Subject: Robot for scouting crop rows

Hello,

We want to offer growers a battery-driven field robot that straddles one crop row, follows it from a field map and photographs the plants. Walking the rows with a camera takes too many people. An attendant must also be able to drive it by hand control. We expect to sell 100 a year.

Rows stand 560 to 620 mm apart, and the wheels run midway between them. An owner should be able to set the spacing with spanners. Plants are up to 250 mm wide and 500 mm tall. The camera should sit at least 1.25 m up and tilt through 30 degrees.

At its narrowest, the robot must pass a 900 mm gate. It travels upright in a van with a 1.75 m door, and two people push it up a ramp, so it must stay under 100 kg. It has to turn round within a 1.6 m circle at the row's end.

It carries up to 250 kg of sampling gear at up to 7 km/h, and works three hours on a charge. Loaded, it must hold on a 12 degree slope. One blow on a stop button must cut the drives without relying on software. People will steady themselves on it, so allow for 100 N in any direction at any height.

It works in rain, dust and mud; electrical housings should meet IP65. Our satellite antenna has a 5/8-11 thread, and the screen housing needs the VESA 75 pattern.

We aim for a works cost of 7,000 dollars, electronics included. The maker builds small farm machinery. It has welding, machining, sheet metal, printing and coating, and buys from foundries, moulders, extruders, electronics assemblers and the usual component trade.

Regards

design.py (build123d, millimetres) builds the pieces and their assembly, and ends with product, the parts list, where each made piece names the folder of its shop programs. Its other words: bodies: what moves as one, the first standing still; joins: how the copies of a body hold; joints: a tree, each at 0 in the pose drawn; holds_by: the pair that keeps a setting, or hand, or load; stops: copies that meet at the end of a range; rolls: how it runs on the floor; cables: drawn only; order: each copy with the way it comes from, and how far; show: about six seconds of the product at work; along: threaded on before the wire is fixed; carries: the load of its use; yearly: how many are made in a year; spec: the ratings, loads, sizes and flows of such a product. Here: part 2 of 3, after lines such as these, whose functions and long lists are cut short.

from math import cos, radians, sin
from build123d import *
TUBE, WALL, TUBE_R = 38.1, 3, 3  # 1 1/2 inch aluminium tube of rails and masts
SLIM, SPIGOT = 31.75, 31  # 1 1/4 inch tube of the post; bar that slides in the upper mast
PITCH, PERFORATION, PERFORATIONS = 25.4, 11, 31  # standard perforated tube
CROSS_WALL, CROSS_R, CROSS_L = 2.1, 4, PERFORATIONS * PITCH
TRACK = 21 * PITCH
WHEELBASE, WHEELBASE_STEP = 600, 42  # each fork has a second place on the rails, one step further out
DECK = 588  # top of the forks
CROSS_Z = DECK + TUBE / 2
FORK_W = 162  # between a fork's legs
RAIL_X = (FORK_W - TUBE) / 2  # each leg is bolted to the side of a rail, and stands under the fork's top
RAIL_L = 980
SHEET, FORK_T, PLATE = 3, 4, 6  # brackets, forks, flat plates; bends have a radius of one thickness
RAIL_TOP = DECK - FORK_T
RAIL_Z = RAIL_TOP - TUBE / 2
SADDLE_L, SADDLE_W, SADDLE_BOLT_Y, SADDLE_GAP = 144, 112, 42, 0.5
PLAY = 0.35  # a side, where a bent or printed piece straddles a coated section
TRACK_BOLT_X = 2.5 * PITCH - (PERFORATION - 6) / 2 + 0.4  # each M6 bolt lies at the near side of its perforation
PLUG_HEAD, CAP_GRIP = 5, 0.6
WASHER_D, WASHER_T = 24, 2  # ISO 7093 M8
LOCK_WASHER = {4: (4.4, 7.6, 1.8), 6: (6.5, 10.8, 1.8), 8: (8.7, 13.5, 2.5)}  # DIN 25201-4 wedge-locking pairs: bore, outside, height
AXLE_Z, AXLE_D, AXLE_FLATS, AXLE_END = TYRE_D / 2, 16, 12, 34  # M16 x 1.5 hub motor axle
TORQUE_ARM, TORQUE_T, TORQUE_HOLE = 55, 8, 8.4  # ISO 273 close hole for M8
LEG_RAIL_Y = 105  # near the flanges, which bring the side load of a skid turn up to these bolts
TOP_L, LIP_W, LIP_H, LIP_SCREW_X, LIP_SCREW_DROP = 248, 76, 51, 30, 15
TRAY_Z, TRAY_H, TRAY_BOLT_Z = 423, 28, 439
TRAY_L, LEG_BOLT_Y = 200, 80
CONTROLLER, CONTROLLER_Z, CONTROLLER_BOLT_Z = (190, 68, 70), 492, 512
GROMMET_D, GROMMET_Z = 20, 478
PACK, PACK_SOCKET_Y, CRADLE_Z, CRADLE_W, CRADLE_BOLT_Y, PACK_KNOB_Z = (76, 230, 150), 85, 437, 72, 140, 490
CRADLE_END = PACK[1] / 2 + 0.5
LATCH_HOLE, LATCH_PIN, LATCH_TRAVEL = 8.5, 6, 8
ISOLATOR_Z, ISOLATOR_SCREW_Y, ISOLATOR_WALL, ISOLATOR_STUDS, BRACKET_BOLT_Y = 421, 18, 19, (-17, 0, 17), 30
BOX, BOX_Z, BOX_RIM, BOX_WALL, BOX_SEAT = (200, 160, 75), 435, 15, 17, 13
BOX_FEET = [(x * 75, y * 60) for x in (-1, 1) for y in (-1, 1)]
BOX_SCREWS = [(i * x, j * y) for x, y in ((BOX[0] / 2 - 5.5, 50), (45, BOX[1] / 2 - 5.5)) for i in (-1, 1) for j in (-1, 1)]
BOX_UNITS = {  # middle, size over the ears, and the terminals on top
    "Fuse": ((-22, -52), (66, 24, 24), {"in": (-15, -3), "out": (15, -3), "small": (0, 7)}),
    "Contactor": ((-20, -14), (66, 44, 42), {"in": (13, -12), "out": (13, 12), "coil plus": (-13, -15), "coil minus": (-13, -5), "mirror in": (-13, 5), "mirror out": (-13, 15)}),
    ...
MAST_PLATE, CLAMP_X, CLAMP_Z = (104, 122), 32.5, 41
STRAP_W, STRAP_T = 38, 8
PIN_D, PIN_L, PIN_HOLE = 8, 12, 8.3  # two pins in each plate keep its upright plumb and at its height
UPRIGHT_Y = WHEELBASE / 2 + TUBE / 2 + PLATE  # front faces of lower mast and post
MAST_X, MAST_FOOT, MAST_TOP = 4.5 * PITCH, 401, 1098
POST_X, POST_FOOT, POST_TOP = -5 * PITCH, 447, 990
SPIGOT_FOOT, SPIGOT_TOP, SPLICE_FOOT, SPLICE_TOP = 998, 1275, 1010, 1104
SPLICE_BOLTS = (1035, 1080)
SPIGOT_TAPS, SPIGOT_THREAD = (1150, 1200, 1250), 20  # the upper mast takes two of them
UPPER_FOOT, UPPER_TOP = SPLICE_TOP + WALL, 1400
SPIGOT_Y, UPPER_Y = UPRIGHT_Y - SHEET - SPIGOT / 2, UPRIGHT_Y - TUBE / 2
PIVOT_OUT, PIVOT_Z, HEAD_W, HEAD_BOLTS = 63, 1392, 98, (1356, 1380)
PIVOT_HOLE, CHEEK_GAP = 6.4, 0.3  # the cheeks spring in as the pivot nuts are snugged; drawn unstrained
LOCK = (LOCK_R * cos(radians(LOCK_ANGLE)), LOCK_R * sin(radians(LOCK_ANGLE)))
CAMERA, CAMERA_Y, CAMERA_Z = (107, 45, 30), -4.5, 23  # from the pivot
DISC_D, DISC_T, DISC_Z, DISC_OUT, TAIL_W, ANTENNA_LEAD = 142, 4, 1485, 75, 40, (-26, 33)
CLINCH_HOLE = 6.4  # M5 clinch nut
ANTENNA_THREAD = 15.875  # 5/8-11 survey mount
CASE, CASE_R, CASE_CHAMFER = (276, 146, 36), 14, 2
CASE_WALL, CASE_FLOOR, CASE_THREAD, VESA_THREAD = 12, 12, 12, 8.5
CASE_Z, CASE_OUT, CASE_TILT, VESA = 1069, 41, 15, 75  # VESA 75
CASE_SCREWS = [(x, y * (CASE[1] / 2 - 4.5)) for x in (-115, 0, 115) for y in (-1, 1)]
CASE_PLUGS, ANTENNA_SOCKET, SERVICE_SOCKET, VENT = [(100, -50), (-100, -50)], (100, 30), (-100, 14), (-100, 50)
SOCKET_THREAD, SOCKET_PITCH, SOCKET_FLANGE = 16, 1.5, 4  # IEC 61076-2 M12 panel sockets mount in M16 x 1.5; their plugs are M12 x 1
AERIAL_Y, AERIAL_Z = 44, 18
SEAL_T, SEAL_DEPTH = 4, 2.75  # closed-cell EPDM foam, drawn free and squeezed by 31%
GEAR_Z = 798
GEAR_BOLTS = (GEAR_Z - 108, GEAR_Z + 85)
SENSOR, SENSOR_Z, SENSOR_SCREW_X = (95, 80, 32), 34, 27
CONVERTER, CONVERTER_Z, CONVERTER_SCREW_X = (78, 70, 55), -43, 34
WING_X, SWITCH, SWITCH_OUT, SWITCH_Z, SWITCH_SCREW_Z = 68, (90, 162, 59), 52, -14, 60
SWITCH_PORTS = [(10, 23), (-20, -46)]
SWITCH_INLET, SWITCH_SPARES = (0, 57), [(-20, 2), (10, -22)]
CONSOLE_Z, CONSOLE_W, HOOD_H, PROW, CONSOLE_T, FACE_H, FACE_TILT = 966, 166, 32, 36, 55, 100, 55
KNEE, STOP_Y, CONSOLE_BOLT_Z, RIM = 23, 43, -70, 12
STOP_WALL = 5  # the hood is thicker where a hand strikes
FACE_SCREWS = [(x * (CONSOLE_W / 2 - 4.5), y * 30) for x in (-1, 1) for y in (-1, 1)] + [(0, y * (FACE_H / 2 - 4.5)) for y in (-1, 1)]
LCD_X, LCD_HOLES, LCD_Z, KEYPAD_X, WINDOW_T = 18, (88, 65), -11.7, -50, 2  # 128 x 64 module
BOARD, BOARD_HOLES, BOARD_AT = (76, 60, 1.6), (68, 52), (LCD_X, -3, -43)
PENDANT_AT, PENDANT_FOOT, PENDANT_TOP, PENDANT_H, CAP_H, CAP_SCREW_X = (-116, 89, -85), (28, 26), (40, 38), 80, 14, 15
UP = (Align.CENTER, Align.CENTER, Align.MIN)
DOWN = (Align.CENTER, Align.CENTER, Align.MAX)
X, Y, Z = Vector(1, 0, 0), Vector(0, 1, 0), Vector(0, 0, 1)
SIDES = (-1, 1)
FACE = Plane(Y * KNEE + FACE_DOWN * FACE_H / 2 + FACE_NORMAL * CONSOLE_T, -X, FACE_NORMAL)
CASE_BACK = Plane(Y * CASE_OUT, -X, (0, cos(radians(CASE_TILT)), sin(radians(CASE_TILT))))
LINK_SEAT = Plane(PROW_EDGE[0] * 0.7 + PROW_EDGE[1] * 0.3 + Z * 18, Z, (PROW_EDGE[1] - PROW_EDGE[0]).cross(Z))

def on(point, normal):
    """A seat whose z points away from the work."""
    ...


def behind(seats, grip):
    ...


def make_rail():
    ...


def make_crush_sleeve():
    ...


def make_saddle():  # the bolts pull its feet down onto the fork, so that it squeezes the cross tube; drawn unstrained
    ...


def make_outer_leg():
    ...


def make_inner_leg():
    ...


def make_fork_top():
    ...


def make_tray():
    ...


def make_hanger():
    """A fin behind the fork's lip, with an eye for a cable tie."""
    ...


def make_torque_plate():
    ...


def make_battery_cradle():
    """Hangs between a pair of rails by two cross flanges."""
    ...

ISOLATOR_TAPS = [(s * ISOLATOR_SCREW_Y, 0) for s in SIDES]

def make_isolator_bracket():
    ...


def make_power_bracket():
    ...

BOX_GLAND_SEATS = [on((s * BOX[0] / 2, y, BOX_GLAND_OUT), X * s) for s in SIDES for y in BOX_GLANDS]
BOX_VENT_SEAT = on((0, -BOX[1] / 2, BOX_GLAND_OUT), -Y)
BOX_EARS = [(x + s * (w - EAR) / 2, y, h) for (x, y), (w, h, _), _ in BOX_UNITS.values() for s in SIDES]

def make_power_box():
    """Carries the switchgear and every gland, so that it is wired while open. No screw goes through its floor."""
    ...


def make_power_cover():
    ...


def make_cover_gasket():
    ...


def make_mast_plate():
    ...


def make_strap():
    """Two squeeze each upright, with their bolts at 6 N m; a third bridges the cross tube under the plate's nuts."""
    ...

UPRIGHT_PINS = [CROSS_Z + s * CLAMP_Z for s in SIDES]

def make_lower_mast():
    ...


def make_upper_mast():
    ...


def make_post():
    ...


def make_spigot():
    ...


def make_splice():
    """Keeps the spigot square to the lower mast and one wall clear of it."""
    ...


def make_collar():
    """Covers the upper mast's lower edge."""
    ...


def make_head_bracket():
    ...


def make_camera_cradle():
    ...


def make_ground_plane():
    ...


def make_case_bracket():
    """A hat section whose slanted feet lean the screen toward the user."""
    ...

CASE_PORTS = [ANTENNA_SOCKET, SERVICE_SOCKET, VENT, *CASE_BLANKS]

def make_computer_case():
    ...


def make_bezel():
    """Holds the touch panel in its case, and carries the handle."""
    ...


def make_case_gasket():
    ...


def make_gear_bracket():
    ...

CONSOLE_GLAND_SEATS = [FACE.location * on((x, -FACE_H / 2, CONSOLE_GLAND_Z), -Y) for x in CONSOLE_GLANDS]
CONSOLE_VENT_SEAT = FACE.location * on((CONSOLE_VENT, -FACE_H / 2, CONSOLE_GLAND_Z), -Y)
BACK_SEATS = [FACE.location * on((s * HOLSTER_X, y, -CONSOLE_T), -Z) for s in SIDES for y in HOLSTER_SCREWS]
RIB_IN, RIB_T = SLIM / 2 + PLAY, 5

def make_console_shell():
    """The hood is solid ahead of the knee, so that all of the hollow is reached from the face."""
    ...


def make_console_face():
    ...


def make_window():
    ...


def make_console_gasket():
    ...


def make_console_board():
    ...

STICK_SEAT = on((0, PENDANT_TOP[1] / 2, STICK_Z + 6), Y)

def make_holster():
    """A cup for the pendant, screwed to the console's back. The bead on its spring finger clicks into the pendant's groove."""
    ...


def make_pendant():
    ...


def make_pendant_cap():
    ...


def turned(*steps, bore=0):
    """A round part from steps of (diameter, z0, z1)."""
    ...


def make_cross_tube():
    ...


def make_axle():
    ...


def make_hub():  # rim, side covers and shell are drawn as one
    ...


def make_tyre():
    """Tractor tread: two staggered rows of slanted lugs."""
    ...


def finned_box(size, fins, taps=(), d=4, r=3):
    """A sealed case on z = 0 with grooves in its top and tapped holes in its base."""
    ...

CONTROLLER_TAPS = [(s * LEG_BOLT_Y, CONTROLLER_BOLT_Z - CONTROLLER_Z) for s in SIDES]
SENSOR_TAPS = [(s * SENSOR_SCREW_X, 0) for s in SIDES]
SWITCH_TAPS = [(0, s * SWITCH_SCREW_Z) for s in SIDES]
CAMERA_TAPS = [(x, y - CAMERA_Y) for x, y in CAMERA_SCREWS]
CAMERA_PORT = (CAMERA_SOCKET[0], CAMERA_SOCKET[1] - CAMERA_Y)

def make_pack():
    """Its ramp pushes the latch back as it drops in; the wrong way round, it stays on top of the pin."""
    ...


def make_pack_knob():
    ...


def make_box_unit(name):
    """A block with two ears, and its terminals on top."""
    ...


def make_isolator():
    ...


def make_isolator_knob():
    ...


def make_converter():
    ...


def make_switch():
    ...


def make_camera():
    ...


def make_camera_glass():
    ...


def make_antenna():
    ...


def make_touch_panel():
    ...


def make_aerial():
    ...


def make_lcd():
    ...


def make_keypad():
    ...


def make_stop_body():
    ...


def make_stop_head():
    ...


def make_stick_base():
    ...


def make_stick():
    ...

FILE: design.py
def make_tube_plug(size):
    inside = size - 2 * WALL + 0.08
    with BuildPart() as plug:
        with BuildSketch():
            RectangleRounded(size, size, TUBE_R)
        extrude(amount=PLUG_HEAD)
        fillet(plug.edges().group_by(Axis.Z)[-1], 1.5)
        Box(inside - 3, inside - 3, 10, align=DOWN)
        with Locations(Z * -3, Z * -6, Z * -9):  # ribs, 1 mm larger when free, are drawn as bent back by the tube
            Box(inside, inside, 0.9, align=UP)
        Box(inside - 6, inside - 6, 10, align=DOWN, mode=Mode.SUBTRACT)
    return plug.part

def make_grommet():
    with BuildPart() as bush:
        add(turned((GROMMET_D - 0.2, 0, FORK_T), (GROMMET_D + 4, FORK_T, FORK_T + 1.6)))
        Cone(GROMMET_D / 2 - 0.5, GROMMET_D / 2 + 0.7, 5, align=DOWN)  # barbs
        with Locations(Z * FORK_T), PolarLocations(0, 2, 0, 180):  # slits between the four fingers
            Box(2 * GROMMET_D, 3, FORK_T + 5, align=DOWN, mode=Mode.SUBTRACT)
        Hole(17 / 2)
    return bush.part


def sleeve(size, r, skin, length, floor=0):
    """A soft cap or a tie round a square section."""
    with BuildPart() as part:
        with BuildSketch(Plane.XY.offset(-floor)):
            RectangleRounded(size + 2 * skin, size + 2 * skin, r + skin)
        extrude(amount=length + floor)
        with BuildSketch():
            RectangleRounded(size, size, r)
        extrude(amount=length, mode=Mode.SUBTRACT)
    return part.part


def make_tie(r):  # drawn close round the tube, without the cables under it
    with BuildPart() as tie:
        add(sleeve(TUBE, r, 1.3, 4.8))
        with Locations((-TUBE / 2 - 0.5, 8, 2.4)):
            Box(5, 8, 7.9, align=(Align.MAX, Align.CENTER, Align.CENTER))
    return tie.part


def make_star_knob(stud):
    with BuildPart() as knob:
        with BuildSketch(Plane.XY.offset(8)) as star:
            Circle(12.5)
            with PolarLocations(14, 7):
                Circle(3.75, mode=Mode.SUBTRACT)
            fillet(star.vertices(), 1.5)
        extrude(amount=8)
        add(turned((12, 0, 8), (5, -stud, 0)))
    return knob.part


def hexagon(flats, z0, z1, *steps, bore=0):
    with BuildPart() as part:
        with BuildSketch(Plane.XY.offset(z0)):
            RegularPolygon(flats / 2, 6, major_radius=False)
        extrude(amount=z1 - z0)
        if steps:
            add(turned(*steps))
        if bore:
            Hole(bore / 2)
    return part.part


def make_button_screw(d, length):
    head, key = {4: (7.6, 2.5), 5: (9.5, 3), 6: (10.5, 4), 8: (14, 5)}[d]
    with BuildPart() as screw:
        with BuildSketch(Plane.XZ):
            with BuildLine():
                Polyline((0.35 * d, 0.55 * d), (0, 0.55 * d), (0, -length), (d / 2, -length), (d / 2, 0), (head / 2, 0), (head / 2, 0.1 * d))
                RadiusArc((head / 2, 0.1 * d), (0.35 * d, 0.55 * d), -0.6 * head)
            make_face()
        revolve(axis=Axis.Z)
        add(hexagon(key, 0.2 * d, d), mode=Mode.SUBTRACT)
    return screw.part


def make_tapping_screw(d, length):
    with BuildPart() as screw:
        add(turned((1.9 * d, 0, 0.83 * d), (d, 0.8 * d - length, 0)))
        fillet(screw.edges().group_by(Axis.Z)[-1], 0.3 * d)
        with Locations(Z * -length):
            Cone(0.1 * d, d / 2, 0.8 * d, align=UP)
        with Locations(Z * 0.83 * d), PolarLocations(0, 2, 0, 180):
            Box(d, 0.2 * d, d, mode=Mode.SUBTRACT)
    return screw.part


def make_locknut(d):
    flats, h, top = {4: (7, 3.2, 5), 5: (8, 4.7, 6.2), 6: (10, 5.2, 7), 8: (13, 6.8, 9.2), 16: (24, 14.8, 19)}[d]
    return hexagon(flats, 0, h, (0.9 * flats, h, top), bore=d)


def make_washer():
    return turned((WASHER_D, 0, WASHER_T), bore=8.4)


def make_lock_washer(d):  # the pair is drawn as one ring, without its cams
    bore, outside, height = LOCK_WASHER[d]
    return turned((outside, 0, height), bore=bore)


def make_plug():
    return turned((12, -9, 0), (15, 0, 14), (13, 14, 26), (9, 26, 34))


def make_socket():
    with BuildPart() as socket:
        add(hexagon(20, 0, SOCKET_FLANGE, (SOCKET_THREAD, -15, 0)))
        with Locations(Z * SOCKET_FLANGE):
            Hole(12 / 2, 10)
    return socket.part


def make_enable_body():
    with BuildPart() as body:
        add(turned((14, 0, 1.5), (12, -12, 0), (10, -18, -12)))
        Hole(9.2 / 2, 4)
        with Locations(Z * -18), GridLocations(5, 0, 2, 1):  # solder tabs
            Box(0.5, 2, 5, align=DOWN)
    return body.part


def make_gland():
    return hexagon(19, 0, 15, (16, -11, 0), (17, 15, 23), bore=10)


# Places. Corners are front left, front right, rear left, rear right; a fork's x points outward.
CORNERS = [(x * TRACK / 2, y * WHEELBASE / 2) for y in SIDES for x in SIDES]
FORKS = [Location((x, y, 0), (0, 0, 0 if x > 0 else 180)) for x, y in CORNERS]
ENDS = [Location((x, y, DECK - LIP_SCREW_DROP), (0, 0, 0 if y < 0 else 180)) * Location(Y * -(TOP_L / 2 + FORK_T)) for x, y in CORNERS]
WHEELS = [Plane((x, y, AXLE_Z), -Y, -X).location for x, y in CORNERS]
RAIL_XS = [s * TRACK / 2 + k * RAIL_X for s in SIDES for k in SIDES]
RAILS = [Plane((x, k * RAIL_L / 2, RAIL_Z), X * k, Y * -k).location for x, k in zip(RAIL_XS, 2 * SIDES)]


def on_legs(sides, z, out=0, ys=(0,)):
    """Seats on the legs (1 outer, -1 inner), out from their inner faces."""
    return [fork * Plane((s * (FORK_W / 2 + out), y, z), Y * s, X * s).location for fork in FORKS for s in sides for y in ys]


def over(washers, lock=None):
    """Seats on plain washers, or on the lock washers for that thread."""
    return [seat * Location(Z * (LOCK_WASHER[lock][2] if lock else WASHER_T)) for seat in washers]


LEG_SEATS = on_legs(SIDES, RAIL_Z, FORK_T, (-LEG_RAIL_Y, LEG_RAIL_Y))
LEG_SLEEVES, LEG_WASHERS = [seat * Location(Z * -FORK_T) for seat in LEG_SEATS], behind(LEG_SEATS, FORK_T + TUBE)
SADDLE_SEATS = [on((x + i * RAIL_X, y + j * SADDLE_BOLT_Y, DECK + SADDLE_GAP + SHEET), Z) for x, y in CORNERS for i in SIDES for j in SIDES]
SADDLE_WASHERS = behind(SADDLE_SEATS, SHEET + SADDLE_GAP + FORK_T + TUBE)
STOP_GRIP = TUBE + 2 * (PLAY + SHEET)
STOP_SEATS = [on((x + i * TRACK_BOLT_X, y - STOP_GRIP / 2, CROSS_Z), -Y) for x, y in CORNERS for i in SIDES]
LIP_SEATS = [end * on((s * LIP_SCREW_X, -FORK_T, 0), -Y) for end in ENDS for s in SIDES]
TRAY_SEATS = on_legs(SIDES, TRAY_BOLT_Z, FORK_T, (-LEG_BOLT_Y, LEG_BOLT_Y))
CONTROLLER_SEATS = on_legs([-1], CONTROLLER_BOLT_Z, FORK_T, (-LEG_BOLT_Y, LEG_BOLT_Y))
TORQUE_NUTS = on_legs(SIDES, AXLE_Z + TORQUE_ARM, FORK_T + TORQUE_T)
TORQUE_PLATES, AXLE_NUTS = on_legs(SIDES, AXLE_Z, FORK_T), on_legs(SIDES, AXLE_Z, FORK_T + TORQUE_T)
RAIL_PLUGS = [on((x, s * RAIL_L / 2, RAIL_Z), Y * s) for x in RAIL_XS for s in SIDES]
CRADLE_SEATS = [on((x, s * CRADLE_BOLT_Y, RAIL_TOP + SHEET), Z) for x in RAIL_XS for s in SIDES]
PACKS = [Location((s * TRACK / 2, 0, CRADLE_Z + SHEET)) for s in SIDES]
PACK_KNOBS = [on((s * TRACK / 2, -CRADLE_END - SHEET, PACK_KNOB_Z), -Y) for s in SIDES]
BRACKET_WASHERS = [on((x, s * BRACKET_BOLT_Y, RAIL_TOP), Z) for x in RAIL_XS[1::2] for s in SIDES]
CRADLE_WASHERS = behind(CRADLE_SEATS, SHEET + TUBE)
RAIL_SLEEVES = [on((*tuple(seat.position)[:2], RAIL_TOP), Z) for seat in SADDLE_SEATS + CRADLE_SEATS + BRACKET_WASHERS]
ISOLATOR = on((RAIL_XS[1] + ISOLATOR_WALL, 0, ISOLATOR_Z), X)
ISOLATOR_SCREWS = behind([ISOLATOR * Location(p) for p in ISOLATOR_TAPS], SHEET)

BOX_AT = on((RAIL_XS[3] - BOX_WALL + SHEET, 0, BOX_Z), X)
BOX_SEATS = behind([BOX_AT * Location(p) for p in BOX_FEET], SHEET)
UNIT_AT = {name: BOX_AT * Location((*middle, BOX_SEAT)) for name, (middle, _, _) in BOX_UNITS.items()}
UNIT_SEATS = [BOX_AT * Location((x, y, BOX_SEAT + SHEET)) for x, y, _ in BOX_EARS]
COVER_INSERTS = [BOX_AT * Location((x, y, BOX[2])) for x, y in BOX_SCREWS]
COVER_SCREWS = [seat * Location(Z * SHEET) for seat in COVER_INSERTS]

UPRIGHTS = [(MAST_X, TUBE, 1.5 * PITCH), (POST_X, SLIM, PITCH)]
PLATE_SEATS = [on((x + s * spread, UPRIGHT_Y, CROSS_Z), Y) for x, _, spread in UPRIGHTS for s in SIDES]
CLAMP_WASHERS = [on((x + i * CLAMP_X, UPRIGHT_Y - PLATE, CROSS_Z + j * CLAMP_Z), -Y) for x, _, _ in UPRIGHTS for j in SIDES for i in SIDES]
CLAMP_SEATS = over(CLAMP_WASHERS)
PLATE_PINS = [on((x, UPRIGHT_Y - PLATE, z), Y) for x, _, _ in UPRIGHTS for z in UPRIGHT_PINS]
CLAMP_NUTS = behind(CLAMP_WASHERS[:4], PLATE + TUBE + STRAP_T) + behind(CLAMP_WASHERS[4:], PLATE + SLIM + STRAP_T)
STRAPS = [on((x, UPRIGHT_Y + size, CROSS_Z + j * CLAMP_Z), Y) for x, size, _ in UPRIGHTS for j in SIDES]
BRIDGES = [on((x, (WHEELBASE - TUBE) / 2, CROSS_Z), -Y) for x, _, _ in UPRIGHTS]
MAST_Y, POST_Y = UPRIGHT_Y + TUBE / 2, UPRIGHT_Y + SLIM / 2
MAST_PLUGS = [on((MAST_X, MAST_Y, MAST_TOP), Z), on((MAST_X, UPPER_Y, UPPER_TOP), Z)]
LOWER_SLEEVES = [on((MAST_X, UPRIGHT_Y + TUBE, z), Y) for z in GEAR_BOLTS + SPLICE_BOLTS]
UPPER_SLEEVES = [on((MAST_X, UPRIGHT_Y, z), Y) for z in HEAD_BOLTS]
SPLICE_SEATS = [on((MAST_X, UPRIGHT_Y + TUBE + SHEET, z), Y) for z in SPLICE_BOLTS]

UPPER_SEATS = [on((MAST_X, UPRIGHT_Y, z), Y) for z in SPIGOT_TAPS[:2]]

PIVOT = Location((MAST_X, UPRIGHT_Y - PIVOT_OUT, PIVOT_Z))
HEAD_SEATS = [on((MAST_X, UPRIGHT_Y - TUBE, z), -Y) for z in HEAD_BOLTS]
PIVOT_SEATS = [PIVOT * on(X * s * HEAD_W / 2, X * s) for s in SIDES]
LOCK_SEAT = PIVOT * on((-HEAD_W / 2, *LOCK), -X)
CAMERA_AT = PIVOT * Location((0, CAMERA_Y, CAMERA_Z))
CAMERA_SEATS = behind([CAMERA_AT * Location(p) for p in CAMERA_TAPS], SHEET)
DISC = Location((MAST_X, UPRIGHT_Y - DISC_OUT, DISC_Z))

CASE_BRACKET = Location((MAST_X, UPRIGHT_Y + TUBE, CASE_Z))
CASE_AT = CASE_BRACKET * CASE_BACK.location
VESA_SEATS = behind([CASE_AT * Location((i * VESA / 2, j * VESA / 2)) for i in SIDES for j in SIDES], SHEET)
BEZEL_SEATS = [CASE_AT * Location((x, y, CASE[2] + PLATE)) for x, y in CASE_SCREWS]
PORTS = behind([CASE_AT * Location(p) for p in CASE_PLUGS + CASE_PORTS], 0)
COMPUTER_PLUGS = [seat * Location(Z * SOCKET_FLANGE) for seat in PORTS[:2]]
AERIALS = [CASE_AT * Plane((s * CASE[0] / 2, AERIAL_Y, AERIAL_Z), (0, CASE_BACK.z_dir.Y, CASE_BACK.z_dir.Z), X * s).location for s in SIDES]

GEAR = Location((MAST_X, UPRIGHT_Y, GEAR_Z))
GEAR_SEATS = [on((MAST_X, UPRIGHT_Y - SHEET, z), -Y) for z in GEAR_BOLTS]
GEAR_WASHERS = behind(GEAR_SEATS, SHEET + TUBE)
SENSOR_AT, CONVERTER_AT = (GEAR * on((0, -SHEET, z), -Y) for z in (SENSOR_Z, CONVERTER_Z))
SENSOR_SCREWS = behind([SENSOR_AT * Location(p) for p in SENSOR_TAPS], SHEET)
CONVERTER_SCREWS = [CONVERTER_AT * Location((s * CONVERTER_SCREW_X, 0, SHEET)) for s in SIDES]
SWITCH_AT = GEAR * on((WING_X, -SWITCH_OUT, SWITCH_Z), X)
SWITCH_SCREWS = behind([SWITCH_AT * Location(p) for p in SWITCH_TAPS], SHEET)
DATA_PLUGS = [COMPUTER_PLUGS[0], *[SWITCH_AT * Location((x, y, SWITCH[2])) for x, y in SWITCH_PORTS], *behind([CAMERA_AT * Location(CAMERA_PORT)], 0)]
SUPPLY_PLUG = SWITCH_AT * Location((*SWITCH_INLET, SWITCH[2]))

CONSOLE = Location((POST_X, POST_Y, CONSOLE_Z))
FACE_AT = CONSOLE * FACE.location
FACE_SEATS = [FACE_AT * Location((x, y, SHEET)) for x, y in FACE_SCREWS]
BOARD_SEATS = [FACE_AT * Location(BOARD_AT) * Location((i * BOARD_HOLES[0] / 2, j * BOARD_HOLES[1] / 2, BOARD[2])) for i in SIDES for j in SIDES]
LCD_SEATS = [FACE_AT * Location((LCD_X + i * LCD_HOLES[0] / 2, j * LCD_HOLES[1] / 2, LCD_Z + 1.6)) for i in SIDES for j in SIDES]
CONSOLE_SEAT = CONSOLE * on((RIB_IN + RIB_T, 0, CONSOLE_BOLT_Z), X)
STOP = CONSOLE * Location((0, STOP_Y, HOOD_H))
LINK = CONSOLE * LINK_SEAT.location
GLANDS = [*[BOX_AT * seat for seat in BOX_GLAND_SEATS], *[CONSOLE * seat for seat in CONSOLE_GLAND_SEATS]]
VENTS = [PORTS[4], BOX_AT * BOX_VENT_SEAT, CONSOLE * CONSOLE_VENT_SEAT]
HOLSTER_SEATS = [CONSOLE * seat * Location(Z * tab) for seat, tab in zip(BACK_SEATS, [0] * 4 + [WALL] * 4)]
PENDANT = CONSOLE * Location(PENDANT_AT)
ENABLE = PENDANT * Location(Z * (PENDANT_H + CAP_H))
CAP_SEATS = [PENDANT * Location((s * CAP_SCREW_X, 0, PENDANT_H + WALL)) for s in SIDES]
TUBE_TIES = [Plane((x * PITCH, -WHEELBASE / 2, CROSS_Z), -Y, X).location for x in (-3.5, 4.3)]
MAST_TIES = [Location((MAST_X, UPPER_Y, z)) for z in (1212, 1330)]


def copies(piece, places):
    return [place * piece for place in places]


if __name__ == "__main__":
    assembly = Compound(children=[
        *copies(make_rail(), RAILS),  # Rail
        *copies(make_tube_plug(TUBE), RAIL_PLUGS + MAST_PLUGS),  # Tube plug
        *copies(make_crush_sleeve(), UPPER_SLEEVES + LOWER_SLEEVES + RAIL_SLEEVES + LEG_SLEEVES),  # Crush sleeve
        *copies(make_cross_tube(), [Location((0, s * WHEELBASE / 2, CROSS_Z)) for s in SIDES]),  # Cross tube
        *copies(make_saddle(), [Location((x, y, DECK + TUBE)) for x, y in CORNERS]),  # Saddle
        *copies(make_button_screw(8, 60), SADDLE_SEATS),  # Saddle bolt
        *copies(make_washer(), SADDLE_WASHERS),  # Saddle washer
        *copies(make_locknut(8), over(SADDLE_WASHERS)),  # Saddle nut
        *copies(make_button_screw(6, 55), STOP_SEATS),  # Track bolt
        *copies(make_locknut(6), behind(STOP_SEATS, STOP_GRIP)),  # Track nut
        *copies(make_fork_top(), [fork * Location(Z * DECK) for fork in FORKS]),  # Fork top
        *copies(make_outer_leg(), on_legs([1], AXLE_Z)),  # Outer leg
        *copies(make_inner_leg(), on_legs([-1], AXLE_Z)),  # Inner leg
        *copies(make_button_screw(8, 60), over(LEG_SEATS)),  # Leg bolt
        *copies(make_washer(), LEG_WASHERS + LEG_SEATS),  # Leg washer
        *copies(make_locknut(8), over(LEG_WASHERS)),  # Leg nut
        *copies(make_hanger(), ENDS),  # Hanger
        *copies(make_button_screw(5, 16), LIP_SEATS),  # Hanger screw
        *copies(make_locknut(5), behind(LIP_SEATS, FORK_T + SHEET)),  # Hanger nut
        *copies(make_tray(), [fork * Location(Z * TRAY_Z) for fork in FORKS]),  # Tray
        *copies(make_button_screw(6, 16), TRAY_SEATS),  # Tray bolt
        *copies(make_locknut(6), behind(TRAY_SEATS, 2 * FORK_T)),  # Tray nut
        *copies(make_grommet(), on_legs([1], GROMMET_Z)),  # Grommet
        *copies(finned_box(CONTROLLER, 6, CONTROLLER_TAPS, 6), [fork * on((-FORK_W / 2, 0, CONTROLLER_Z), X) for fork in FORKS]),  # Motor controller
        *copies(make_lock_washer(6), CONTROLLER_SEATS),  # Controller lock washer
        *copies(make_button_screw(6, 16), over(CONTROLLER_SEATS, lock=6)),  # Controller screw
        *copies(make_axle(), [fork * on(Z * AXLE_Z, X) for fork in FORKS]),  # Hub motor axle
        *copies(make_hub(), WHEELS),  # Hub motor shell
        *copies(make_tyre(), WHEELS),  # Tyre
        *copies(make_torque_plate(), TORQUE_PLATES),  # Torque plate
        *copies(hexagon(13, 0, 5.3, (8, -25, 0)), behind(TORQUE_NUTS, FORK_T + TORQUE_T)),  # Torque bolt
        *copies(make_locknut(8), TORQUE_NUTS),  # Torque nut
        *copies(make_locknut(AXLE_D), AXLE_NUTS),  # Axle nut
        *copies(make_battery_cradle(), [Location((s * TRACK / 2, 0, CRADLE_Z)) for s in SIDES]),  # Battery cradle
        *copies(make_button_screw(8, 55), CRADLE_SEATS + over(BRACKET_WASHERS)),  # Rail bolt
        *copies(make_washer(), CRADLE_WASHERS + BRACKET_WASHERS),  # Rail washer
        *copies(make_locknut(8), over(CRADLE_WASHERS) + behind(BRACKET_WASHERS, TUBE + SHEET)),  # Rail nut
        *copies(make_pack(), PACKS),  # Battery pack
        *copies(turned((LATCH_HOLE + 0.1, -SHEET, 0), (13, 0, 14), bore=LATCH_PIN + 0.1), PACK_KNOBS),  # Pack latch
        *copies(make_pack_knob(), PACK_KNOBS),  # Pack knob
        Location((RAIL_XS[1], 0, RAIL_TOP - TUBE)) * make_isolator_bracket(),  # Isolator bracket-1
        ISOLATOR * make_isolator(),  # Isolator switch-1
        ISOLATOR * make_isolator_knob(),  # Isolator knob-1
        *copies(make_lock_washer(4), ISOLATOR_SCREWS),  # Isolator lock washer
        *copies(make_button_screw(4, 12), over(ISOLATOR_SCREWS, lock=4)),  # Isolator screw
        Location((RAIL_XS[3], 0, RAIL_TOP - TUBE), (0, 0, 180)) * make_power_bracket(),  # Power bracket-1
        BOX_AT * make_power_box(),  # Power box-1
        UNIT_AT["Fuse"] * make_box_unit("Fuse"),  # Fuse-1
        UNIT_AT["Contactor"] * make_box_unit("Contactor"),  # Contactor-1
        UNIT_AT["Precharge resistor"] * make_box_unit("Precharge resistor"),  # Precharge resistor-1
        UNIT_AT["Precharge relay"] * make_box_unit("Precharge relay"),  # Precharge relay-1
        UNIT_AT["Fuse block"] * make_box_unit("Fuse block"),  # Fuse block-1
        *copies(make_tapping_screw(3.5, 13), BOX_SEATS + UNIT_SEATS),  # Box screw
        *copies(turned((5, -8, 0), bore=4), COVER_INSERTS),  # Cover insert
        BOX_AT * Location(Z * (BOX[2] - SEAL_DEPTH)) * make_cover_gasket(),  # Cover gasket-1
        BOX_AT * Location(Z * BOX[2]) * make_power_cover(),  # Power cover-1
        *copies(make_button_screw(4, 10), COVER_SCREWS),  # Cover screw
        *copies(make_mast_plate(), [on((x, UPRIGHT_Y, CROSS_Z), -Y) for x, _, _ in UPRIGHTS]),  # Mast plate
        *copies(turned((PIN_D, 0, PIN_L), bore=5), PLATE_PINS),  # Plate pin
        *copies(make_button_screw(8, 65), PLATE_SEATS),  # Plate bolt
        *copies(make_locknut(8), behind(PLATE_SEATS, PLATE + TUBE + STRAP_T)),  # Plate nut
        *copies(make_strap(), STRAPS + BRIDGES),  # Strap
        *copies(make_washer(), CLAMP_WASHERS),  # Clamp washer
        *copies(hexagon(13, 0, 5.3, (8, -65, 0)), CLAMP_SEATS[:4]),  # Clamp bolt
        *copies(hexagon(13, 0, 5.3, (8, -60, 0)), CLAMP_SEATS[4:]),  # Post bolt
        *copies(make_locknut(8), CLAMP_NUTS),  # Clamp nut
        Location((MAST_X, MAST_Y, MAST_FOOT)) * make_lower_mast(),  # Lower mast-1
        Location((POST_X, POST_Y, POST_FOOT)) * make_post(),  # Post-1
        Location((MAST_X, UPRIGHT_Y, SPLICE_FOOT)) * make_splice(),  # Splice-1
        Location((MAST_X, SPIGOT_Y, SPIGOT_FOOT)) * make_spigot(),  # Spigot-1
        Location((MAST_X, SPIGOT_Y, SPIGOT_FOOT)) * sleeve(SPIGOT - CAP_GRIP, TUBE_R, 2.5, 10, 3),  # Spigot cap-1
        *copies(make_button_screw(8, 60), SPLICE_SEATS),  # Splice bolt
        Location((MAST_X, UPPER_Y, SPLICE_TOP)) * make_collar(),  # Collar-1
        Location((MAST_X, UPPER_Y, UPPER_FOOT)) * make_upper_mast(),  # Upper mast-1
        *copies(make_lock_washer(8), UPPER_SEATS),  # Height lock washer
        *copies(make_button_screw(8, 20), over(UPPER_SEATS, lock=8)),  # Height screw
        Location((MAST_X, UPRIGHT_Y, PIVOT_Z)) * make_head_bracket(),  # Head bracket-1
        DISC * make_ground_plane(),  # Ground plane-1
        *copies(make_button_screw(8, 60), HEAD_SEATS),  # Head bolt
        *copies(make_locknut(8), behind(HEAD_SEATS, TUBE + SHEET + DISC_T)),  # Head nut
        DISC * Location(Z * DISC_T) * make_antenna(),  # Antenna-1
        DISC * Location((0, 0, 0), (180, 0, 0)) * hexagon(23.8, 0, 10, (ANTENNA_THREAD, -19, 0)),  # Antenna bolt-1
        PIVOT * make_camera_cradle(),  # Camera cradle-1
        *copies(make_button_screw(6, 16), PIVOT_SEATS),  # Pivot screw
        *copies(make_locknut(6), behind(PIVOT_SEATS, 2 * SHEET + CHEEK_GAP)),  # Pivot nut

        behind([LOCK_SEAT], 2 * SHEET + CHEEK_GAP)[0] * turned((CLINCH_HOLE, -0.9, 0), (8.7, 0, 2), bore=5),  # Clinch nut-1
        LOCK_SEAT * make_star_knob(10),  # Tilt knob-1
        CAMERA_AT * make_camera(),  # Camera-1
        CAMERA_AT * on((0, 2 - CAMERA[1] / 2, CAMERA[2] / 2 + 1), -Y) * make_camera_glass(),  # Camera glass-1
        *copies(make_lock_washer(4), CAMERA_SEATS),  # Camera lock washer
        *copies(make_button_screw(4, 12), over(CAMERA_SEATS, lock=4)),  # Camera screw
        CASE_BRACKET * make_case_bracket(),  # Case bracket-1
        CASE_AT * make_computer_case(),  # Computer case-1
        CASE_AT * Location(Z * CASE_FLOOR) * make_touch_panel(),  # Touch panel computer-1
        CASE_AT * Location(Z * (CASE[2] - SEAL_DEPTH)) * make_case_gasket(),  # Case gasket-1
        CASE_AT * Location(Z * CASE[2]) * make_bezel(),  # Bezel-1
        *copies(make_button_screw(4, 16), BEZEL_SEATS),  # Bezel screw
        *copies(make_lock_washer(4), VESA_SEATS),  # Case lock washer
        *copies(make_button_screw(4, 12), over(VESA_SEATS, lock=4)),  # Case screw
        *copies(make_aerial(), AERIALS),  # Aerial
        PORTS[2] * hexagon(14, 0, 4, (12, -9, 0), (9, 4, 20)),  # Antenna socket-1
        PORTS[3] * turned((12, -9, 0), (28, 0, 5), (22, 5, 16)),  # Service socket-1
        *copies(turned((12, -9, 0), (24, 0, 3)), PORTS[5:]),  # Blanking plug
        *copies(hexagon(17, 0, 3, (12, -9, 0), (16, 3, 6)), VENTS),  # Vent
        *copies(hexagon(15, 0, 3, bore=12), behind(VENTS[1:], WALL)),  # Vent nut
        PORTS[0] * make_socket(),  # Data socket-1
        PORTS[1] * make_socket(),  # Computer socket-1
        *copies(make_plug(), DATA_PLUGS),  # Data plug
        COMPUTER_PLUGS[1] * make_plug(),  # Computer plug-1
        GEAR * make_gear_bracket(),  # Gear bracket-1
        *copies(make_button_screw(8, 55), GEAR_SEATS),  # Gear bolt
        *copies(make_washer(), GEAR_WASHERS),  # Gear washer
        *copies(make_locknut(8), over(GEAR_WASHERS)),  # Gear nut
        SENSOR_AT * finned_box(SENSOR, 0, SENSOR_TAPS, r=8),  # Inertial sensor-1
        *copies(make_lock_washer(4), SENSOR_SCREWS + SWITCH_SCREWS),  # Gear lock washer
        *copies(make_button_screw(4, 12), over(SENSOR_SCREWS + SWITCH_SCREWS, lock=4)),  # Gear screw
        CONVERTER_AT * make_converter(),  # Converter-1
        *copies(make_button_screw(4, 12), CONVERTER_SCREWS),  # Converter screw
        *copies(make_locknut(4), behind(CONVERTER_SCREWS, 2 * SHEET)),  # Converter nut
        SWITCH_AT * make_switch(),  # Network switch-1
        SUPPLY_PLUG * make_plug(),  # Supply plug-1
        *copies(make_gland(), GLANDS),  # Gland
        *copies(hexagon(22, 0, 5, bore=16), behind(GLANDS, WALL)),  # Gland nut
        CONSOLE * make_console_shell(),  # Console shell-1
        CONSOLE_SEAT * make_button_screw(6, 55),  # Console bolt-1
        behind([CONSOLE_SEAT], 2 * (RIB_IN + RIB_T))[0] * make_locknut(6),  # Console nut-1
        STOP * make_stop_body(),  # Stop button body-1
        STOP * make_stop_head(),  # Stop button head-1
        STOP * turned((20, -STOP_WALL - 4, -STOP_WALL), bore=16),  # Stop button nut-1
        LINK * hexagon(20, 0, SOCKET_FLANGE, (SOCKET_THREAD, -15, 0), (15, SOCKET_FLANGE, 12)),  # Link socket-1
        FACE_AT * Location(BOARD_AT) * make_console_board(),  # Console board-1
        *copies(make_tapping_screw(2.9, 9.5), BOARD_SEATS),  # Board screw
        FACE_AT * Location((LCD_X, 0, LCD_Z)) * make_lcd(),  # Display-1
        *copies(make_tapping_screw(2.5, 10), LCD_SEATS),  # Display screw
        FACE_AT * Location(Z * -SEAL_DEPTH) * make_console_gasket(),  # Console gasket-1
        FACE_AT * make_console_face(),  # Console face-1
        FACE_AT * Location((LCD_X, 0, -WINDOW_T)) * make_window(),  # Window-1
        FACE_AT * Location((KEYPAD_X, 0, SHEET)) * make_keypad(),  # Keypad-1
        *copies(make_tapping_screw(3.5, 13), FACE_SEATS),  # Face screw
        CONSOLE * make_holster(),  # Holster-1
        *copies(make_tapping_screw(3.5, 13), HOLSTER_SEATS),  # Holster screw
        PENDANT * make_pendant(),  # Pendant-1
        PENDANT * Location(Z * PENDANT_H) * make_pendant_cap(),  # Pendant cap-1
        *copies(make_tapping_screw(2.9, 13), CAP_SEATS),  # Cap screw
        ENABLE * make_enable_body(),  # Enable button body-1
        ENABLE * turned((9, -2.5, 1.8)),  # Enable button-1
        ENABLE * hexagon(14, -WALL - 3, -WALL, bore=12),  # Enable button nut-1
        PENDANT * turned((11.4, WALL, WALL + 2), (10, 0, WALL), (14, -14, 0), bore=5),  # Strain relief-1
        PENDANT * STICK_SEAT * make_stick_base(),  # Thumb stick base-1
        PENDANT * STICK_SEAT * make_stick(),  # Thumb stick-1
        *copies(make_tie(CROSS_R), TUBE_TIES),  # Frame tie
        *copies(make_tie(TUBE_R), MAST_TIES),  # Mast tie
    ])


# Product
CREAM, BLACK, GREY, ZINC = "#e2dfc8 paint", "#1c1c1e paint", "#74757b paint", "zinc steel"
GREY_ANODISED, BLACK_ANODISED = "#74757b anodised", "#1c1c1e anodised"
AL, EXTRUDED, STEEL, STRONG = "aluminium 5052-H32", "aluminium 6063-T6", "mild steel S235", "structural steel S355"
MADE = {
    "Rail": (EXTRUDED, "#4a4b50 paint"), "Crush sleeve": (EXTRUDED, "aluminium"), "Saddle": (STEEL, "#38373c paint"),
    "Fork top": (AL, CREAM), "Outer leg": (AL, CREAM), "Inner leg": (AL, CREAM), "Hanger": (AL, CREAM), "Tray": (AL, CREAM),
    "Torque plate": ("wear steel 450 HB", ZINC), "Battery cradle": (AL, BLACK), "Isolator bracket": (AL, BLACK),
    "Mast plate": (STRONG, BLACK), "Strap": (STRONG, BLACK), "Lower mast": (EXTRUDED, GREY), "Upper mast": (EXTRUDED, GREY_ANODISED),
    "Post": (EXTRUDED, GREY), "Spigot": (EXTRUDED, GREY_ANODISED), "Splice": (AL, BLACK), "Collar": ("PA12", "black plastic"),
    "Head bracket": (AL, BLACK_ANODISED), "Camera cradle": (AL, BLACK_ANODISED), "Ground plane": (STEEL, "#c6cbb6 paint"),
    "Case bracket": (AL, BLACK), "Computer case": ("aluminium 6061-T6", "#979b8a anodised"), "Bezel": ("aluminium 6061-T6", "#b4b6b2 anodised"),
    "Case gasket": ("foam", "black rubber"), "Gear bracket": (AL, BLACK),
    "Power bracket": (AL, BLACK), "Power box": ("ASA", "#26262a paint"), "Power cover": (AL, BLACK),
    "Cover gasket": ("foam", "black rubber"), "Console shell": ("ASA", "#3e4144 paint"), "Console face": (AL, BLACK),
    "Window": ("acrylic", "clear"), "Console gasket": ("foam", "black rubber"), "Console board": ("FR4", "green"),
    "Holster": ("PA12", "#2c2d30 plastic"), "Pendant": ("PA12", "#2c2d30 plastic"), "Pendant cap": ("PA12", "#a9a9ad plastic"),
}
# Nuts on bolts and axles have nylon inserts. The short screws of units, computer and upper mast have wedge-locking washers;
# other screws in tapped metal go in with medium thread-locking compound.
# Track and console bolts are cross pins, and are only snugged.
STANDARD = {
    "ISO7380 M8x60": ["Saddle bolt", "Leg bolt", "Splice bolt", "Head bolt"], "ISO7380 M8x55": ["Rail bolt", "Gear bolt"], "ISO7380 M8x65": ["Plate bolt"],
    "ISO7380 M8x20": ["Height screw"], "ISO4017 M8x25": ["Torque bolt"], "ISO7380 M6x55": ["Track bolt", "Console bolt"],
    "ISO7380 M6x16": ["Tray bolt", "Controller screw", "Pivot screw"], "ISO7380 M5x16": ["Hanger screw"], "ISO7380 M4x16": ["Bezel screw"],
    "ISO7380 M4x10": ["Cover screw"], "ISO7380 M4x12": ["Isolator screw", "Camera screw", "Case screw", "Gear screw", "Converter screw"],
    "ISO4017 M8x65": ["Clamp bolt"], "ISO4017 M8x60": ["Post bolt"],
    "ISO7040 M8": ["Saddle nut", "Leg nut", "Torque nut", "Rail nut", "Plate nut", "Clamp nut", "Head nut", "Gear nut"],
    "ISO7040 M6": ["Track nut", "Tray nut", "Pivot nut", "Console nut"], "ISO7040 M5": ["Hanger nut"],
    "ISO10511 M4": ["Converter nut"], "CLINCH M5": ["Clinch nut"], "INSERT M4x8": ["Cover insert"], "TAPPING 3.5x13": ["Box screw", "Face screw", "Holster screw"],
    "TAPPING 2.5x10": ["Display screw"], "TAPPING 2.9x9.5": ["Board screw"], "TAPPING 2.9x13": ["Cap screw"],
}
HUB = "geared hub motor wheel 48 V 500 W, 130 N m peak, 30:1, 3.1 rpm/V, Hall sensors, 45 N m spring-applied brake, with 4.00-8 tractor tyre and tube"
STOP_BUTTON = "one-piece emergency stop switch, 16 mm bush, 30 mm head, 2 NC 5 A, IP65"
ISOLATOR_UNIT = "battery selector and isolator switch 1-off-2, break before make, 60 V 100 A, IP67"
STICK_UNIT = "Hall thumb joystick 3.3 V, outputs 10 to 90%, spring centred, IP67"
ENABLE_UNIT = "sealed momentary switch for a 12 mm hole, 1 NO 2 A, 23 deep with solder tabs, IP67"
LATCH_UNIT = "self-clinching spring plunger, knurled shank for an 8.5 hole, pin 6, travel 8, with rest position"
CAMERA_UNIT = "stereo depth camera, power over Ethernet 48 V 6 W, IP65"


def thread(d, pitch, z0, z1, points=((0, 0),), male=False):
    return [{"male": male, "d": d, "pitch": pitch, "from": [x, y, z0], "to": [x, y, z1]} for x, y in points]


def unit(name, material, finish, grams, threads=()):
    return {"bought": name, "material": material, "finish": finish, "grams": grams, **({"threads": threads} if threads else {})}


M12, PLUG = thread(12, 1.5, 0, -9, male=True), thread(12, 1, 0, -9, male=True)
SOCKET = thread(SOCKET_THREAD, SOCKET_PITCH, 0, -15, male=True) + thread(12, 1, SOCKET_FLANGE, SOCKET_FLANGE - 10)
UNITS = {
    "Cross tube": unit("galvanised perforated square tube 38.1 x 2.1, 11 mm holes at 25.4 on four sides, cut to 31 holes", STEEL, ZINC, 1610),
    "Hub motor axle": unit(HUB, "steel", ZINC, 700, [t for s in SIDES for t in thread(AXLE_D, 1.5, s * FORK_W / 2, s * (FORK_W / 2 + AXLE_END), male=True)]),
    "Hub motor shell": unit(HUB, "aluminium", BLACK, 5200),
    "Axle nut": unit("nylon-insert nut ISO 10512 M16 x 1.5", "zinc steel", ZINC, 36, thread(AXLE_D, 1.5, 0, 14.8)),
    "Tyre": unit(HUB, "rubber", "black rubber", 2600),
    "Motor controller": unit("brushless motor controller 60 V, 50 A in the phases, CAN, enable input, brake output, IP66", "aluminium", BLACK, 800,
                             thread(6, 1, 0, 14, CONTROLLER_TAPS)),
    "Battery pack": unit("lithium-ion pack 44 V 15 Ah, 60 A peak, with protection board, 70 A fuse and thermistor, IP65", "ABS", "black plastic", 4300),
    "Pack latch": unit(LATCH_UNIT, "stainless steel", "stainless steel", 10),
    "Pack knob": unit(LATCH_UNIT, "stainless steel", "black plastic", 9),
    "Tilt knob": unit("star knob 25, M5x10 stud, DIN 6336", "zinc steel", "black plastic", 8, thread(5, 0.8, 0, -10, male=True)),
    "Isolator switch": unit(ISOLATOR_UNIT, "PA6", "black plastic", 110, thread(4, 0.7, 0, 10, ISOLATOR_TAPS)),
    "Isolator knob": unit(ISOLATOR_UNIT, "PA6", "black plastic", 15),
    "Tube plug": unit("plug for square tube 38.1 x 3", "polyethylene", "#2a2a2e plastic", 9),
    "Spigot cap": unit("soft cap over square section 31", "TPE", "black plastic", 7),
    "Grommet": unit("nylon snap bush for a 20 mm hole, bore 17, 4 mm panel", "PA66", "black plastic", 1),
    **{f"{name} washer": unit("large or penny washer ISO7093 M8, 24 x 2, zinc steel", "mild steel", ZINC, 6) for name in ("Leg", "Saddle", "Rail", "Clamp", "Gear")},
    **{f"{name} lock washer": unit("wedge lock washer pair M{}, DIN 25201-4, {} x {} x {}".format(d, *LOCK_WASHER[d]), "zinc steel", ZINC, grams)
       for d, grams, names in ((4, 0.4, ("Isolator", "Camera", "Case", "Gear")), (6, 0.7, ("Controller",)), (8, 1.5, ("Height",))) for name in names},
    "Plate pin": unit("slotted spring pin ISO 8752 8 x 12, heavy duty", "spring steel", "blackened steel", 3),  # drawn closed, without its slot
    "Antenna": unit("multiband GNSS antenna, 5/8-11 mount, IP67", "ASA", "#d8dcd0 plastic", 180, thread(ANTENNA_THREAD, 2.309, 0, 18)),
    "Antenna bolt": unit("hexagon bolt 5/8-11 x 3/4", "stainless steel", "stainless steel", 60, thread(ANTENNA_THREAD, 2.309, 0, -19, male=True)),
    "Camera": unit(CAMERA_UNIT, "aluminium", "aluminium", 190, thread(4, 0.7, 0, 10, CAMERA_TAPS) + thread(12, 1, 0, 11, [CAMERA_PORT])),
    "Camera glass": unit(CAMERA_UNIT, "glass", "#0c0c12 plastic", 10),
    "Touch panel computer": unit("open-frame touch panel computer 12 V 25 W with GNSS receiver and CAN port, terminated with 120 ohm", "aluminium", "#14161a plastic", 750),
    "Aerial": unit("stub aerial 2.4 GHz with elbow, sealed M6 stud", "TPE", "black plastic", 12, thread(6, 1, 0, -10, male=True)),
    "Antenna socket": unit("coaxial panel socket M12 with plug, IP67", "brass", "nickel", 18, M12),
    "Service socket": unit("sealed USB panel socket M12 with dust cap", "PA6", "black plastic", 12, M12),
    "Vent": unit("membrane vent plug M12", "PA6", "#c8cab8 plastic", 2, M12),
    "Vent nut": unit("locknut M12 x 1.5", "PA6", "black plastic", 0.5, thread(12, 1.5, 0, 3)),
    "Blanking plug": unit("blanking plug M12 x 1.5 with sealing ring", "PA6", "#a8ab98 plastic", 2, M12),
    "Data socket": unit("M12 D-coded Ethernet panel socket, M16 x 1.5 mount, IP67", "brass", "nickel", 20, SOCKET),
    "Computer socket": unit("M12 A-coded five-pole panel socket, for supply and CAN, M16 x 1.5 mount, IP67", "brass", "nickel", 20, SOCKET),
    "Data plug": unit("M12 x 1 D-coded Ethernet plug, IP67", "brass", "#e0c428 plastic", 15, PLUG),
    "Computer plug": unit("M12 x 1 A-coded five-pole plug, IP67", "brass", "#e0c428 plastic", 15, PLUG),
    "Supply plug": unit("M12 x 1 power plug, IP67", "brass", "black plastic", 15, PLUG),
    "Contactor": unit("sealed DC contactor 60 V 100 A, coil 12 V 4 W, with mirror contact", "PA6", "black plastic", 190),
    "Fuse": unit("two-way fuse holder 58 V, with a 60 A fuse for the drives and a 7.5 A fuse for converter and precharge", "PA6", "black plastic", 45),
    "Precharge resistor": unit("wirewound power resistor 22 ohm 60 V 25 W, pulses of 100 J", "aluminium", "aluminium", 15),
    "Precharge relay": unit("DC relay 60 V 10 A, coil 12 V 1 W", "PA6", "black plastic", 35),
    "Fuse block": unit("four-way fuse block 58 V 100 A with minus bar, and a 20 A fuse for each drive", "PA6", "black plastic", 120),
    "Inertial sensor": unit("inertial sensor 12 V 2 W, CAN, IP67", "aluminium", "#26262a paint", 250, thread(4, 0.7, 0, 10, SENSOR_TAPS)),
    "Converter": unit("DC converter 48 V to 12 V 100 W, common minus, current limited, potted, IP67", "aluminium", "aluminium", 480),
    "Network switch": unit("Ethernet switch with power feed 12 V 15 W, IP67", "aluminium", "#dcdee2 paint", 700,
                           thread(4, 0.7, 0, 10, SWITCH_TAPS) + thread(12, 1, SWITCH[2], SWITCH[2] - 11, [*SWITCH_PORTS, SWITCH_INLET])),
    "Gland": unit("nylon dome gland M16 x 1.5, long thread, with sealing ring, cable 4.5 to 10 mm, IP68", "PA6", "black plastic", 6,
                  thread(16, 1.5, 0, -11, male=True)),  # the fifth has an insert with two 4.5 mm holes
    "Gland nut": unit("gland locknut M16 x 1.5", "PA6", "black plastic", 1.3, thread(16, 1.5, 0, 5)),
    "Stop button body": unit(STOP_BUTTON, "PA6", "#e8c860 plastic", 10, thread(16, 1, -0.5, -9.5, male=True)),
    "Stop button head": unit(STOP_BUTTON, "PA6", "#e03418 plastic", 6),
    "Stop button nut": unit(STOP_BUTTON, "PA6", "grey plastic", 1.5, thread(16, 1, -STOP_WALL, -STOP_WALL - 4)),
    "Link socket": unit("M12 A-coded five-pole panel socket, M16 x 1.5 mount, with its plug, IP67", "brass", "nickel", 30, SOCKET[:1]),  # drawn as one
    "Display": unit("graphic LCD module 12864, 128 x 64 dots, 93 x 70, 3.3 V", "glass-filled epoxy board", "#274b8f plastic", 70),
    "Keypad": unit("self-adhesive membrane keypad, 3 keys", "PET", "grey plastic", 4),
    "Strain relief": unit("push-in strain relief for a 5 mm lead", "TPE", "black rubber", 2),
    "Thumb stick base": unit(STICK_UNIT, "PA6", "black plastic", 12),
    "Thumb stick": unit(STICK_UNIT, "PA6", "black plastic", 3),
    "Enable button body": unit(ENABLE_UNIT, "stainless steel 304", "stainless steel", 5, thread(12, 0.75, 0, -12, male=True)),
    "Enable button": unit(ENABLE_UNIT, "stainless steel 304", "stainless steel", 0.8),
    "Enable button nut": unit(ENABLE_UNIT, "brass", "nickel", 1.1, thread(12, 0.75, -WALL, -WALL - 3)),
    "Frame tie": unit("black UV-proof cable tie, 250 long", "PA66", "black plastic", 2),
    "Mast tie": unit("black UV-proof cable tie, 200 long", "PA66", "black plastic", 2),
}


def named(name, *numbers):
    return [f"{name}-{n}" for n in numbers]


def put(names, way, travel):
    return {"put": [n if n[0] == "@" or n[-1].isdigit() else f"{n}-1" for n in names.split(", ")], "from": way, "travel": travel}


def axis(seat):
    return Plane(seat).z_dir


def fit(name, seats, travel, first=1, then=()):
    """Steps that bring copies in along their own axes; then: the further moves out of a tight place."""
    steps = {}
    for n, way in enumerate(map(axis, seats), first):
        move = {"path": [way * travel, *then]} if then else {"from": way, "travel": travel}
        steps.setdefault(tuple(round(v, 3) for v in way), {"put": [], **move})["put"].append(f"{name}-{n}")
    return list(steps.values())


def bolted(bolt, nut, seats, length, first=1, washer=None):
    return fit(bolt, seats, length + 5, first) + [step for name in (washer, nut) if name for step in fit(name, behind(seats, 0), 20, first)]


def locked(name, seats, travel):
    return fit(f"{name} lock washer", seats, travel) + fit(f"{name} screw", seats, travel)


def group(name, *steps):
    return {"group": name, "steps": list(steps)}


def each(name, count=4):
    return ", ".join(named(name, *range(1, count + 1)))


ORDER = [
    # The harness goes in before covers and packs
    put(each("Rail"), Z, 50), *fit("Tube plug", RAIL_PLUGS, 20), *fit("Crush sleeve", RAIL_SLEEVES + LEG_SLEEVES, 40, 7),

    # Each tray is stacked between its legs before their bolts are tightened
    *fit("Inner leg", on_legs([-1], AXLE_Z), 20), *fit("Tray", on_legs([1], TRAY_Z), 170), *fit("Outer leg", on_legs([1], AXLE_Z), 20),
    *fit("Leg washer", LEG_SEATS, 10, 17), *bolted("Leg bolt", "Leg nut", LEG_SEATS, 60, washer="Leg washer"),
    *bolted("Tray bolt", "Tray nut", TRAY_SEATS, 16), *fit("Grommet", on_legs([1], GROMMET_Z), 60),
    *[group(f"top {n}", put(f"Fork top-{n}", Z, 10), put(f"Hanger-{n}", -Z, 80),
            *bolted("Hanger screw", "Hanger nut", LIP_SEATS[2 * n - 2:2 * n], 16, 2 * n - 1)) for n in range(1, 5)],
    *[put(f"@top {n}", Z, 90) for n in range(1, 5)], put(each("Cross tube", 2), Z, 50), put(each("Saddle"), Z, 50),
    *bolted("Saddle bolt", "Saddle nut", SADDLE_SEATS, 60, washer="Saddle washer"), *bolted("Track bolt", "Track nut", STOP_SEATS, 55),
    *[group(f"cradle {n}", put(f"Battery cradle-{n}", Z, 10), put(f"Pack latch-{n}, Pack knob-{n}", -Y, 15)) for n in (1, 2)],
    put("@cradle 1", Z, 170), put("@cradle 2", Z, 170), *bolted("Rail bolt", "Rail nut", CRADLE_SEATS, 55, washer="Rail washer"),
    group("isolator", put("Isolator bracket", Z, 10), put("Isolator switch, Isolator knob", X, 20), *locked("Isolator", ISOLATOR_SCREWS, 15)),
    put("@isolator", X, 60), put("Power bracket", X, 60), *fit("Rail washer", BRACKET_WASHERS, 10, 9), *bolted("Rail bolt", "Rail nut", BRACKET_WASHERS, 55, 9),
    group("power", put("Power box", Z, 10), *fit("Cover insert", COVER_INSERTS, 10), *fit("Gland", GLANDS[:8], 15),
          *[step for n, seat in enumerate(behind(GLANDS[:8], 0), 1) for step in fit("Gland nut", [seat], 30, n, [Z * (BOX_Z - seat.position.Z) / 4, X * 60])],
          *fit("Vent", VENTS[1:2], 15, 2), *fit("Vent nut", behind(VENTS[1:2], 0), 25, then=[X * 60]), put(", ".join(BOX_UNITS), X, 80), *fit("Box screw", UNIT_SEATS, 80, 5)),
    put("@power", X, 20), *fit("Box screw", BOX_SEATS, 18), put("Cover gasket", X, 10), put("Power cover", X, 10), *fit("Cover screw", COVER_SCREWS, 15),
    put("Motor controller-1, Motor controller-2", -Y, 240), put("Motor controller-3, Motor controller-4", Y, 240), *locked("Controller", CONTROLLER_SEATS, 30),
    *fit("Torque bolt", behind(TORQUE_NUTS, 0), 30),
    *[put(f"Hub motor axle-{n}, Hub motor shell-{n}, Tyre-{n}", -Z, 240) for n in range(1, 5)],
    *fit("Torque plate", TORQUE_PLATES, 55), *fit("Torque nut", TORQUE_NUTS, 50), *fit("Axle nut", AXLE_NUTS, 50),
    *[group(f"plate {n}", put(f"Mast plate-{n}", Z, 10), put(f"Plate pin-{2 * n - 1}, Plate pin-{2 * n}", Y, 15)) for n in (1, 2)],
    put("@plate 1", Y, 20), put("@plate 2", Y, 20), *fit("Strap", BRIDGES, 20, 5), *bolted("Plate bolt", "Plate nut", PLATE_SEATS, 65),
    put("Lower mast, Post", Y, 30), *fit("Crush sleeve", LOWER_SLEEVES, 40, 3), *fit("Strap", STRAPS, 20),
    *fit("Clamp washer", CLAMP_WASHERS, 30), *fit("Clamp bolt", CLAMP_SEATS[:4], 125, then=[Z * 250]), *fit("Post bolt", CLAMP_SEATS[4:], 120, then=[Z * 250]),
    *fit("Clamp nut", CLAMP_NUTS, 20),
    group("gear", put("Gear bracket", Z, 10), put("Inertial sensor, Converter", -Y, 100), put("Network switch", X, 20), *locked("Gear", SENSOR_SCREWS + SWITCH_SCREWS, 14),
          *bolted("Converter screw", "Converter nut", CONVERTER_SCREWS, 65), *fit("Data plug", DATA_PLUGS[1:3], 15, 2), put("Supply plug", X, 15)),
    put("@gear", -Y, 30), *bolted("Gear bolt", "Gear nut", GEAR_SEATS, 55, washer="Gear washer"),
    *fit("Tube plug", MAST_PLUGS[:1], 20, 9), put("Splice", -Y, 20), put("Spigot", -Y, 40), put("Spigot cap", -Z, 15), put("Case bracket", Y, 20),
    *fit("Splice bolt", SPLICE_SEATS, 70),
    group("upper mast", put("Upper mast", Z, 10), *fit("Tube plug", MAST_PLUGS[1:], 20, 10), *fit("Crush sleeve", UPPER_SLEEVES, 40), put("Head bracket", Y, 90),
          put("Ground plane", Y, 20), *bolted("Head bolt", "Head nut", HEAD_SEATS, 60), put("Antenna", Z, 25), put("Antenna bolt", -Z, 25)),
    put("Collar", Z, 180), put("@upper mast", Z, 180), *locked("Height", UPPER_SEATS, 25),
